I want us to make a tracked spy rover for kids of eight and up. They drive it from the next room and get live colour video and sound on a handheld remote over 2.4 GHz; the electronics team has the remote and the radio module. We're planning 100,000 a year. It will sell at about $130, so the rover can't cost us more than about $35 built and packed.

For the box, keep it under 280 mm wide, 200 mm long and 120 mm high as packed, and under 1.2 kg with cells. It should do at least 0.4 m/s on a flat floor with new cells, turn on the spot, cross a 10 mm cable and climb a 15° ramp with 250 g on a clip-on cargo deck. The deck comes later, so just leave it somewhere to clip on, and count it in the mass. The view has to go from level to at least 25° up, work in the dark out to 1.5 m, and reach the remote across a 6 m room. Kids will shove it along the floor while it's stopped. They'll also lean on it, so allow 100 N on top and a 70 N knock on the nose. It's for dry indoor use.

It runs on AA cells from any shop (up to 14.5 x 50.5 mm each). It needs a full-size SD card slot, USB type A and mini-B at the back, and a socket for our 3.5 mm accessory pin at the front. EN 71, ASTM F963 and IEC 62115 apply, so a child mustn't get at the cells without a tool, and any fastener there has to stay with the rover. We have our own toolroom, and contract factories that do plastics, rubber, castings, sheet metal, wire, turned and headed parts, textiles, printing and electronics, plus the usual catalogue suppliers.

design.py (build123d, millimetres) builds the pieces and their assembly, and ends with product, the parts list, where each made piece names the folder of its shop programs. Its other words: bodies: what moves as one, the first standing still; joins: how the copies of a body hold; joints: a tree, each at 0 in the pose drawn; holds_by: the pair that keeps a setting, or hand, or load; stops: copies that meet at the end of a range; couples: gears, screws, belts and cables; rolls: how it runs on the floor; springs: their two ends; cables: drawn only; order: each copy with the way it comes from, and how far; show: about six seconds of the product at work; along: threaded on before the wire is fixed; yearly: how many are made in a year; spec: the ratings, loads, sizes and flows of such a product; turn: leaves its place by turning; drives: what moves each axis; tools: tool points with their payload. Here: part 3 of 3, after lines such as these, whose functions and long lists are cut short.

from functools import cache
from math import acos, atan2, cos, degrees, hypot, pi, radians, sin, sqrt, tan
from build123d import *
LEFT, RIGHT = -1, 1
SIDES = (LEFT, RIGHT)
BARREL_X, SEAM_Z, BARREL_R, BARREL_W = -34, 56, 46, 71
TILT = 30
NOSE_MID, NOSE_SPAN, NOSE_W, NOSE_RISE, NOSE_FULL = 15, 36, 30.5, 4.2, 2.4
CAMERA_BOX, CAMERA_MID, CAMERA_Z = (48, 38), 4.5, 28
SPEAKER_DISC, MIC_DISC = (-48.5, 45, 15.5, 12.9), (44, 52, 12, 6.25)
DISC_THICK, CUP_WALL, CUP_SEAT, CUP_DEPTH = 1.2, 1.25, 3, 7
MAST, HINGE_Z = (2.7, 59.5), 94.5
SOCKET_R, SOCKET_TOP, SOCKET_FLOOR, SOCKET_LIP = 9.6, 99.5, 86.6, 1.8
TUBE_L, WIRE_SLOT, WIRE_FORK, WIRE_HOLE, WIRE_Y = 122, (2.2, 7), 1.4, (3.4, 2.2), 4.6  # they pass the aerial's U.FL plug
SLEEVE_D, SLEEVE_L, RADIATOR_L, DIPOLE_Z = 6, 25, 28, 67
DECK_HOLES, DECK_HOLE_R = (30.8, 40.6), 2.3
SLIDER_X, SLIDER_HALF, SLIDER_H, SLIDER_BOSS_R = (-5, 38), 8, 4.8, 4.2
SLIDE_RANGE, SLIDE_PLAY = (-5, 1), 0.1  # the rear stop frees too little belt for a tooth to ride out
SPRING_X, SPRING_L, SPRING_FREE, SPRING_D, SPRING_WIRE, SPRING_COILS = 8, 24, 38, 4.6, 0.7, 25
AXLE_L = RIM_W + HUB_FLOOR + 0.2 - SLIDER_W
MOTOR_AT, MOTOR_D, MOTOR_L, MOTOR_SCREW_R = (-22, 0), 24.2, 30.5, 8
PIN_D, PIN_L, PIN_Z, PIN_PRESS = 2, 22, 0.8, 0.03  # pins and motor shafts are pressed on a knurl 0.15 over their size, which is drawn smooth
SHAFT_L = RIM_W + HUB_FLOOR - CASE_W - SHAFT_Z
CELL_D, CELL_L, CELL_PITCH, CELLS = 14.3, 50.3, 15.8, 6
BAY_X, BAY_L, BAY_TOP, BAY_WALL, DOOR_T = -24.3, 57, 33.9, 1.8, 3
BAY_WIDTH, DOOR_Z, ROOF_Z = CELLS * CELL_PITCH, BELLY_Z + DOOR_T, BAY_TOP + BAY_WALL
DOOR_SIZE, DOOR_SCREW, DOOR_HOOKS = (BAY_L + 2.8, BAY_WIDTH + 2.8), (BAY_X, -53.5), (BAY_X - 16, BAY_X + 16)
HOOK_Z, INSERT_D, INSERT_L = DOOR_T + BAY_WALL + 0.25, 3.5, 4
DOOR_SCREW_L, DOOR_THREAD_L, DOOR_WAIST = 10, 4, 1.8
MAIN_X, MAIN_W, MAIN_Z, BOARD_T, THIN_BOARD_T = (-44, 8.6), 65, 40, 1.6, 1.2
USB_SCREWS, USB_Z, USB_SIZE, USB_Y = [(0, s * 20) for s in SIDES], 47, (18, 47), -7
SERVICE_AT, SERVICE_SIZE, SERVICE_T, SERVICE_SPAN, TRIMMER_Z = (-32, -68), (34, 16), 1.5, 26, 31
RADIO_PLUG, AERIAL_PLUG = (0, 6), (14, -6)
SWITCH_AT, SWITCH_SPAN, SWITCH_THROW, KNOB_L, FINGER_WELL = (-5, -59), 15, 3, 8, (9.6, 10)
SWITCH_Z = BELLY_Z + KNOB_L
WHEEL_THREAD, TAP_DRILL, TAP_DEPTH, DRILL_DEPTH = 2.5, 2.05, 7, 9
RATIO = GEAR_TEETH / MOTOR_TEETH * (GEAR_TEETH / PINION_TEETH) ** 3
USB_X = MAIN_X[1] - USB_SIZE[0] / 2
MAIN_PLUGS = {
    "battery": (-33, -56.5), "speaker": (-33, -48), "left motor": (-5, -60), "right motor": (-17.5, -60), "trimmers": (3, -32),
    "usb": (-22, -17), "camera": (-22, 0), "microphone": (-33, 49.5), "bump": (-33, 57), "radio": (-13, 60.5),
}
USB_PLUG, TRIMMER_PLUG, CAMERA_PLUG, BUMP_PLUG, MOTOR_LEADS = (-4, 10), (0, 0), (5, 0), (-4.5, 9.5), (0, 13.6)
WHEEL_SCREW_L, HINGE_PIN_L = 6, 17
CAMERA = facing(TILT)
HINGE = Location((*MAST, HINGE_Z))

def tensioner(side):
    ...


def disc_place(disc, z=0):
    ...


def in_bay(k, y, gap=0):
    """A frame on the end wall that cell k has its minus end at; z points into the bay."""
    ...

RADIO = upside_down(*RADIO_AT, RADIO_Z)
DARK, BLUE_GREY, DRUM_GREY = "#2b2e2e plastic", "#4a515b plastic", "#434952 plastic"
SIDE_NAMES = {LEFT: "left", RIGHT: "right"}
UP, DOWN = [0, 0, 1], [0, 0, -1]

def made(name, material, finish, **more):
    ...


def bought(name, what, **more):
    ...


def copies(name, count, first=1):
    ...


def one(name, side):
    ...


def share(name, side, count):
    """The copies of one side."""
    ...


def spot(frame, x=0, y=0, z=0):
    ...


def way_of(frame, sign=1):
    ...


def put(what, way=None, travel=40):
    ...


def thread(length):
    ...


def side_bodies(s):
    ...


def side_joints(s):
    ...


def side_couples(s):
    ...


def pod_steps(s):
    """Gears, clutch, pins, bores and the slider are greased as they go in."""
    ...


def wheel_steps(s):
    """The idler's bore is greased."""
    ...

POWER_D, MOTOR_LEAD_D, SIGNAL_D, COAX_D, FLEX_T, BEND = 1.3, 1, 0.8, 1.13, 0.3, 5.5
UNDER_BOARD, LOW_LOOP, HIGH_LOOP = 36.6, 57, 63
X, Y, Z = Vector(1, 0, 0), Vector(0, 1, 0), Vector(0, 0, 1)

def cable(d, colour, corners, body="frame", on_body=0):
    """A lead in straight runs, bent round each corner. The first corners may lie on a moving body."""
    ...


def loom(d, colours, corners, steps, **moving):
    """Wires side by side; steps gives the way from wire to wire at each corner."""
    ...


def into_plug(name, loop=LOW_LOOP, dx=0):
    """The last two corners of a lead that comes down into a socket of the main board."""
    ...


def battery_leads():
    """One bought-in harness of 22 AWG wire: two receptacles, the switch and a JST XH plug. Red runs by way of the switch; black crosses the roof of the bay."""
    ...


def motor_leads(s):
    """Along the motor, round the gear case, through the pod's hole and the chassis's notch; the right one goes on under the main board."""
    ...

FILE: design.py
def signal_leads():
    """Speaker, microphone, trimmers, radio, USB host, camera, bump switch and antenna. Those of the upper shell have a loop that lets it be lifted and unplugged."""
    behind = lambda disc, y: [*[spot(disc_place(disc), z=-CUP_SEAT - depth) for depth in (6, 18)], (-14, y, 84), (-5, y, HIGH_LOOP + 5)]
    rainbow = ["red", "orange", "yellow", "green", "blue", "purple", "white", "black"]
    radio_x, radio_y, radio_z = spot(RADIO, *RADIO_PLUG, 7.2)
    radio_loop = [(radio_x, radio_y, 74), (-33, 76.5, 74), (-27, 76.5, 40), (-24, 68, 40), (-21, 68, HIGH_LOOP)]
    aerial = spot(RADIO, *AERIAL_PLUG, 2.45)
    # The trimmer board's pin 1 is at the rear, so its lead makes a half twist above the main board to run pin to pin
    twist = [(*SERVICE_AT, z) for z in (TRIMMER_Z + THIN_BOARD_T, MAIN_Z + BOARD_T, (MAIN_Z + HIGH_LOOP) / 2, HIGH_LOOP)]
    usb = (USB_X + USB_PLUG[0], USB_PLUG[1])
    (flex_x, flex_y), flex_z = MAIN_PLUGS["camera"], MAIN_Z + BOARD_T + 0.5
    slack = [(-19, flex_y, 58), (-20, flex_y, 86), (-11.5, flex_y, 86), (-11.5, flex_y, flex_z)]
    flex = [spot(CAMERA, x, 0, z) for x, z in ((CAMERA_PLUG[0] - 2, CAMERA_Z - 0.5), (-4, CAMERA_Z - 1), (0, 6), (0, -13))]
    bump = [spot(CAMERA, *BUMP_PLUG, CAMERA_Z), spot(CAMERA, *BUMP_PLUG, 16), spot(CAMERA, 0, 8, 3), spot(CAMERA, 0, 8, -13)]
    bump_pins = -Plane(CAMERA).x_dir  # from pin 1, the switch, down to pin 2, ground
    mast = [spot(HINGE, 0, y, z) for y, z in ((0, DIPOLE_Z), (0, 14), (2.4, 2))]
    return [
        *loom(SIGNAL_D, ["red", "black"], behind(SPEAKER_DISC, -48) + into_plug("speaker", HIGH_LOOP + 5), [4 * Y, 2 * Y, Y, Y, 2 * X, 2 * X]),
        *loom(SIGNAL_D, ["red", "black"], behind(MIC_DISC, 48) + into_plug("microphone", HIGH_LOOP + 5), [2.6 * Y, 2 * Y, Y, Y, 2 * X, 2 * X]),
        *loom(SIGNAL_D, rainbow[:5] + ["black"], twist + into_plug("trimmers", HIGH_LOOP), [-X, -X, 1.5 * Y, X, -2 * Y, -2 * Y]),
        *loom(SIGNAL_D, rainbow, [(radio_x, radio_y, radio_z), *radio_loop, *into_plug("radio", HIGH_LOOP)], [2 * X, 2 * X, *[X] * 4, 2 * X, 2 * X]),
        *loom(SIGNAL_D, ["red", "white", "green", "black"], [(*usb, USB_Z + THIN_BOARD_T), (*usb, HIGH_LOOP), (usb[0], -11, HIGH_LOOP), *into_plug("usb", HIGH_LOOP)], [2 * Y, Y - X, Y - X, 2 * Y, 2 * Y]),
        cable(FLEX_T, "white", [*flex, *slack, (flex_x + 2, flex_y, flex_z)], "camera", 4),
        *loom(SIGNAL_D, ["yellow", "black"], [*bump, (-15, 18, 60), (-22, 46, HIGH_LOOP), *into_plug("bump")], [bump_pins, Y, Y, Y, X, X, 2 * X, 2 * X], body="camera", on_body=4),
        cable(COAX_D, "black", [*mast, *[(x, MAST[1] + WIRE_Y, z) for x, z in ((MAST[0], SOCKET_FLOOR + 3), (MAST[0], 76), (-9, 78))], (-14, *aerial[1:]), aerial], "antenna", 3),
    ]


LENS, BEHIND_LENS = way_of(CAMERA), way_of(CAMERA, -1)
SCREWS = {
    "TAPPING 2.6x8": ("Shell screw", "Pod screw", "Front cover screw", "Rear cover screw", "Gearbox screw"),
    "TAPPING 2.2x8": ("Camera screw", "Rim screw"),
    "TAPPING 2.2x6": ("Panel screw", "Service screw", "Main board screw", "USB board screw", "Trimmer board screw", "Radio screw", "Switch screw", "Lid screw"),
    "ISO7045 M2x4": ("Motor screw",),  # set with thread-locking compound
}
MOTOR = "280 brushed DC motor 9 V with knurled shaft, 8000 rpm, 3 mN m at 0.5 A, stall 14 mN m at 2 A"
SWITCH = f"panel slide switch, holes {SWITCH_SPAN} apart, travel {SWITCH_THROW}, 30 V 3 A"
CONTACTS = [*copies("Battery link", CELLS - 1), "Battery terminal-2"]  # the plate behind each cell's spring

product = {
    "name": "Tracked spy video rover",
    "yearly": 100000,
    "pieces": {name: piece for entry in (
        *[made(name, "ABS", DARK) for name in (
            "Chassis", "Upper shell", "Battery door", "Service panel", "Camera front", "Camera back", "Left pod", "Right pod", "Left pod cover", "Right pod cover",
            "Antenna cap", "Gear case", "Gear lid")],
        made("Antenna knuckle", "PC", DARK),
        made("Antenna tube", "rubber EPDM", DARK),
        made("Top panel", "PC", "#8e908f plastic"),  # frosted and translucent
        made("Red window", "PC", "#8a1c1c plastic"),  # dyed, and clear to infrared
        *[made(name, "ABS", "#dfe5e6 plastic") for name in ("Speaker disc", "Microphone disc")],
        made("Wheel face", "ABS", BLUE_GREY),
        *[made(name, "ABS", DRUM_GREY) for name in ("Drive drum", "Idler drum")],
        *[made(name, "acetal (POM)", "white plastic") for name in ("Motor pinion", "Cluster gear", "Second cluster gear", "Last cluster gear", "Output gear", "Slider")],
        made("Clutch disc", "PA6", "white plastic"),
        made("Belt", "TPU", "black rubber"),
        made("Friction pad", "rubber", "black rubber"),
        made("Drive shaft", "cold-heading steel C10C", "zinc steel", threads=thread(SHAFT_L)),
        made("Idler axle", "cold-heading steel C10C", "zinc steel", threads=thread(AXLE_L)),
        *[made(name, "spring steel", "steel") for name in ("Tension spring", "Clutch spring")],
        made("Battery spring", "spring steel", "nickel"),
        *[made(name, "steel DC01", "nickel") for name in ("Battery link", "Battery terminal")],
        *[made(name, "FR4", "green") for name in ("Main board", "USB board", "Trimmer board", "Camera board", "Motor board")],
        bought("Motor", MOTOR, material="steel", finish="zinc steel", grams=32,
               threads=[{"male": False, "d": 2, "pitch": 0.4, "from": [0, s * MOTOR_SCREW_R, 0], "to": [0, s * MOTOR_SCREW_R, -3.5]} for s in SIDES]),
        bought("Motor rotor", MOTOR, material="steel", finish="steel", grams=14),
        bought("Speaker", "speaker 23 mm, 8 ohm 2 W", material="steel", finish="black plastic", grams=5),
        bought("Microphone", "electret condenser microphone 9.7 x 4.5, 3 V", material="aluminium", finish="aluminium", grams=1),
        bought("Radio module", "2.4 GHz transceiver module 3.3 V 0.3 W", material="steel", finish="tin", grams=6),
        bought("Dipole", "2.4 GHz sleeve dipole, 50 ohm, on 130 of 1.13 coaxial lead with a U.FL plug", material="brass", finish="brass", grams=2),
        bought("Battery receptacle", "flag receptacle, spring clip for a blade 2.8 x 0.5, 6 A", material="brass", finish="tin", grams=0.3),
        bought("Power switch", SWITCH, material="steel", finish="zinc steel", grams=1),
        bought("Switch knob", SWITCH, material="PA6", finish="black plastic", grams=0.2),
        bought("Camera module", "VGA camera module with lens, 3.3 V 0.1 W", material="ABS", finish="black plastic", grams=2),
        bought("Infrared LED", "infrared LED 8 mm, 850 nm, 1.5 V 60 mA", material="acrylic", finish="clear", grams=0.7),
        bought("Bump switch", "tact switch 6 x 6 x 8.5, 12 V 50 mA", material="PA6", finish="black plastic", grams=0.3),
        bought("Cell", "CELL AA", grams=23),
        bought("Door insert", f"INSERT M2.5x{INSERT_L}"),
        bought("Door screw", f"captive pan head screw with a waisted shank M2.5x{DOOR_SCREW_L}", material="steel", finish="nickel", grams=0.5,
               threads=[{"male": True, "d": 2.5, "pitch": 0.45, "from": [0, 0, DOOR_THREAD_L - DOOR_SCREW_L], "to": [0, 0, -DOOR_SCREW_L]}]),
        bought("Clutch washer", "small series washer 5.3 x 9 x 1", material="steel", finish="zinc steel", grams=0.3),
        bought("Clutch clip", "DIN6799 4"),
        bought("Gear pin", f"steel pin {PIN_D} x {PIN_L}, knurled at one end", material="steel", finish="steel", grams=0.5),
        bought("Hinge pin", f"knurled steel pin {PIN_D} x {HINGE_PIN_L}", material="steel", finish="nickel", grams=0.4),
        bought("Wheel screw", f"security screw with triangular recess and nylon locking patch M2.5x{WHEEL_SCREW_L}", material="steel", finish="nickel", grams=0.5,
               threads=[{"male": True, "d": WHEEL_THREAD, "pitch": 0.45, "from": [0, 0, 0], "to": [0, 0, -WHEEL_SCREW_L]}]),
        *[bought(name, size) for size, names in SCREWS.items() for name in names],
    ) for name, piece in entry.items()},
    "bodies": {
        "frame": ["Chassis-1"],
        "camera": ["Camera front-1", "Camera back-1", "Red window-1", "Camera board-1", "Camera module-1", "Infrared LED-1", "Bump switch-1", *copies("Camera screw", 4)],
        "antenna": ["Antenna knuckle-1", "Antenna tube-1", "Dipole-1", "Antenna cap-1"],
        "switch knob": ["Switch knob-1"],
        **side_bodies(LEFT), **side_bodies(RIGHT),
    },
    "joins": [
        ["Speaker disc-1", "Upper shell-1", "glue"], ["Speaker-1", "Speaker disc-1", "glue"],
        ["Microphone disc-1", "Upper shell-1", "glue"], ["Microphone-1", "Microphone disc-1", "glue"],
        ["Red window-1", "Camera front-1", "glue"],
        *[[part, "Camera board-1", "solder"] for part in ("Camera module-1", "Infrared LED-1", "Bump switch-1")],
        ["Antenna tube-1", "Antenna knuckle-1", "glue"], ["Antenna cap-1", "Antenna tube-1", "glue"], ["Dipole-1", "Antenna tube-1", "press"],
        ["Friction pad-3", "Upper shell-1", "glue"], ["Hinge pin-1", "Upper shell-1", "press"],
        ["Door insert-1", "Chassis-1", "press"],  # it is pressed in hot
        *[[plate, "Chassis-1", "glue"] for plate in ("Battery terminal-1", *CONTACTS)],
        *[[receptacle, blade, "clamp"] for receptacle, blade in zip(copies("Battery receptacle", 2), copies("Battery terminal", 2))],
        *[[spring, plate, "solder"] for spring, plate in zip(copies("Battery spring", CELLS), CONTACTS)],
        *[join for s in SIDES for join in (
            [one("Friction pad", s), "Chassis-1", "glue"], [one("Motor board", s), one("Motor", s), "solder"],
            [one("Motor pinion", s), one("Motor rotor", s), "press"], [one("Idler axle", s), one("Slider", s), "press"],
            [one("Clutch disc", s), one("Drive shaft", s), "press"], [one("Drive drum", s), one("Drive shaft", s), "press"],
            *[[pin, one("Gear case", s), "press"] for pin in share("Gear pin", s, 2)],
        )],
    ],
    "joints": [
        *side_joints(LEFT), *side_joints(RIGHT),
        {"name": "camera tilt", "type": "hinge", "on": "frame", "moves": "camera", "at": [BARREL_X, 0, SEAM_Z], "axis": [0, 1, 0], "range": [-TILT, 0],
         "holds_by": ["Friction pad-1", "Camera back-1"]},  # the pad under the other trunnion holds as much
        {"name": "antenna fold", "type": "hinge", "on": "frame", "moves": "antenna", "at": [*MAST, HINGE_Z], "axis": [1, 0, 0], "range": [0, 90],
         "holds_by": ["Friction pad-3", "Antenna knuckle-1"]},
        {"name": "power", "type": "slide", "on": "frame", "moves": "switch knob", "at": [*SWITCH_AT, SWITCH_Z], "axis": [1, 0, 0], "range": [0, SWITCH_THROW],
         "holds_by": ["Power switch-1", "Switch knob-1"]},
    ],
    "stops": [
        {"joint": "camera tilt", "at": 0, "between": ["Camera front-1", "Upper shell-1"]},
        {"joint": "camera tilt", "at": -TILT, "between": ["Camera front-1", "Chassis-1"]},
        *[{"joint": "antenna fold", "at": end, "between": ["Antenna knuckle-1", "Upper shell-1"]} for end in (0, 90)],
        *[{"joint": "power", "at": end, "between": ["Switch knob-1", "Power switch-1"]} for end in (0, SWITCH_THROW)],
        *[{"joint": f"{SIDE_NAMES[s]} tension", "at": end, "between": [one("Slider", s), f"{SIDE_NAMES[s].title()} pod-1"]} for s in SIDES for end in SLIDE_RANGE],
    ],
    "couples": [*side_couples(LEFT), *side_couples(RIGHT)],
    "springs": [
        {"copy": one("Tension spring", s), "from": [f"{SIDE_NAMES[s]} slider", spot(tensioner(s), SPRING_X, 0, SLIDER_H / 2)],
         "to": ["frame", spot(tensioner(s), SPRING_X + SPRING_L, 0, SLIDER_H / 2)]}
        for s in SIDES
    ],
    # 3 mN m rated, and 6.6 mN m at the bridge's limit of 1 A, through 60.7:1 at 72% efficiency.
    # New cells give 8000 rpm and 0.5 m/s on the flat, where a motor takes 0.25 A, and 0.36 m/s at the rated torque
    "drives": [{"joint": f"{SIDE_NAMES[s]} drive", "by": [one("Motor", s), one("Motor rotor", s)], "rated": 0.13, "peak": 0.28, "speed": round(8000 * 6 / RATIO)} for s in SIDES],
    "rolls": {"along": [-1, 0, 0], "wheels": [[f"{SIDE_NAMES[s]} {joint}", one(drum, s)] for s in SIDES for joint, drum in (("drive", "Drive drum"), ("idler", "Idler drum"))]},

    # Rails: 9 V, 1.4 A running and 2.9 A at most, from six AA cells, by the red lead through the power switch, a 3 A resettable fuse and a MOSFET
    #   against reversed cells, and the black lead back. Springs, fuse and MOSFET add 0.2 ohm: both motors still get 1 A from new cells, and
    #   at 1.1 V a cell the rail runs at 5 V, where the bridges need 2.7.
    #   5 V, 2 A from the AP63205 converter, for the amplifier and the USB host; 3.3 V, 1 A from the AMS1117, for processor, camera and radio.
    # Each motor: one bridge of the DRV8833 on 9 V, limited to 1 A, by its three-wire lead; the third wire grounds the can and its capacitors.
    #   There is no encoder: the processor works out each track's speed from the battery's voltage, the duty and the bridge's current.
    #   It cuts a bridge after a second at the limit; failing that, the PTC on the motor holds 0.5 A and trips at 1 A, and sooner as the motor warms it.
    # Camera and infrared LED: the processor's camera port and a BC817, by the 24-way flex. Bump switch: an input, by a pair. Microphone: a BC847 stage, by a pair.
    #   The flex is 150 long, with its contacts on opposite sides (type D); it bends in one plane, with pin 1 on the left edge at both ends.
    # Speaker: the PAM8302 amplifier, by a pair. Radio: SPI, by eight wires, and the dipole's coaxial lead. Trimmers, mode and reset: six wires. USB host: four.
    # The power switch cuts all rails. There is no brake: the bridges let the motors coast, and gear friction stops the rover.
    # No two plugs at the main board are alike: battery XH 2, speaker PH 2, microphone ZH 2, bump switch GH 2, left motor PH 3, right motor EH 3, others PH 4, 6 and 8.
    "cables": [*battery_leads(), *motor_leads(LEFT), *motor_leads(RIGHT), *signal_leads()],
    "order": [
        put("Chassis-1"), put("Door insert-1", DOWN, 15),
        *[{"group": f"contact {k + 1}", "steps": [put(plate), put(f"Battery spring-{k + 1}", way_of(in_bay(k, 0)), 10)]} for k, plate in enumerate(CONTACTS)],
        put("Battery terminal-1", DOWN, 30), *[put(f"@contact {k + 1}", DOWN, 30) for k in range(CELLS)],
        put(["Power switch-1", "Switch knob-1"], UP, 70), put(copies("Switch screw", 2), UP, 70),
        put(copies("Battery receptacle", 2), UP, 60), put("Trimmer board-1", UP, 70), put(copies("Trimmer board screw", 2), UP, 70),
        *pod_steps(LEFT), *pod_steps(RIGHT),
        put("Main board-1", UP, 70), put(copies("Main board screw", 4), UP, 70),
        put("USB board-1", UP, 60), put(copies("USB board screw", 2), UP, 60),
        put(copies("Friction pad", 2), UP, 60),
        {"group": "camera board", "steps": [put("Camera board-1"), put(["Camera module-1", "Infrared LED-1", "Bump switch-1"], LENS, 20)]},
        {"group": "camera", "steps": [
            put("Camera front-1"), put("Red window-1", LENS, 20), put("@camera board", BEHIND_LENS, 50),
            put("Camera back-1", BEHIND_LENS), put(copies("Camera screw", 4), BEHIND_LENS, 50),
        ]},
        put("@camera", UP, 80),
        {"group": "antenna", "steps": [put("Antenna knuckle-1"), put("Antenna tube-1", UP, 20), put("Dipole-1", UP, 70), put("Antenna cap-1", UP, 10)]},
        *[{"group": part.lower(), "steps": [put(f"{part} disc-1"), put(f"{part}-1", way_of(disc_place(disc), -1), 15)]}
          for part, disc in (("Speaker", SPEAKER_DISC), ("Microphone", MIC_DISC))],
        {"group": "lid", "steps": [
            put("Upper shell-1"), put("@speaker", way_of(disc_place(SPEAKER_DISC)), 20), put("@microphone", way_of(disc_place(MIC_DISC)), 20),
            put("Friction pad-3", UP, 20), put("@antenna", UP, 20), put("Hinge pin-1", [1, 0, 0], 25),
            put("Radio module-1", DOWN), put(copies("Radio screw", 2), DOWN),
        ]},
        put("@lid", UP, 70), put(copies("Shell screw", 4), DOWN, 80),
        put("Top panel-1", UP, 180), put(copies("Panel screw", 2), UP),
        put("Service panel-1", DOWN, 20), put(copies("Service screw", 2), DOWN, 20),
        *wheel_steps(LEFT), *wheel_steps(RIGHT),
        put(copies("Cell", CELLS), DOWN),  # each goes in minus end first, and presses its spring back
        {"put": ["Battery door-1"], "turn": {"at": [BAY_X, DOOR_SIZE[1] / 2 + 0.8, DOOR_Z + BAY_WALL], "axis": [1, 0, 0], "angle": 8}, "path": [[0, -1.7, -0.25], [0, 0, -30]]},
        put("Door screw-1", DOWN, 25),
    ],
    "show": [
        {"move": {"power": SWITCH_THROW}, "seconds": 0.4},
        {"move": {"camera tilt": -TILT}, "seconds": 0.8},
        {"move": {"roll": 250}, "seconds": 1.8},
        {"move": {"camera tilt": 0}, "seconds": 0.8},
        {"move": {"roll": 0}, "seconds": 1.4},
        {"move": {"antenna fold": 90}, "seconds": 0.8},
    ],
    "tools": [{"on": "Left pod-1", "at": [sum(DECK_HOLES) / 2, 0, 75], "payload_kg": 0.25}],
    "spec": {"size": [178, 254, None], "grams": 1065, "volts": 9, "loads": [
        {"on": "Upper shell-1", "newtons": 100, "way": DOWN, "at": [BARREL_X, 0, SEAM_Z + BARREL_R]},
        {"on": "Camera front-1", "newtons": 70, "way": BEHIND_LENS, "at": spot(CAMERA, 0, 10, BARREL_R + NOSE_RISE)},
    ]},
}
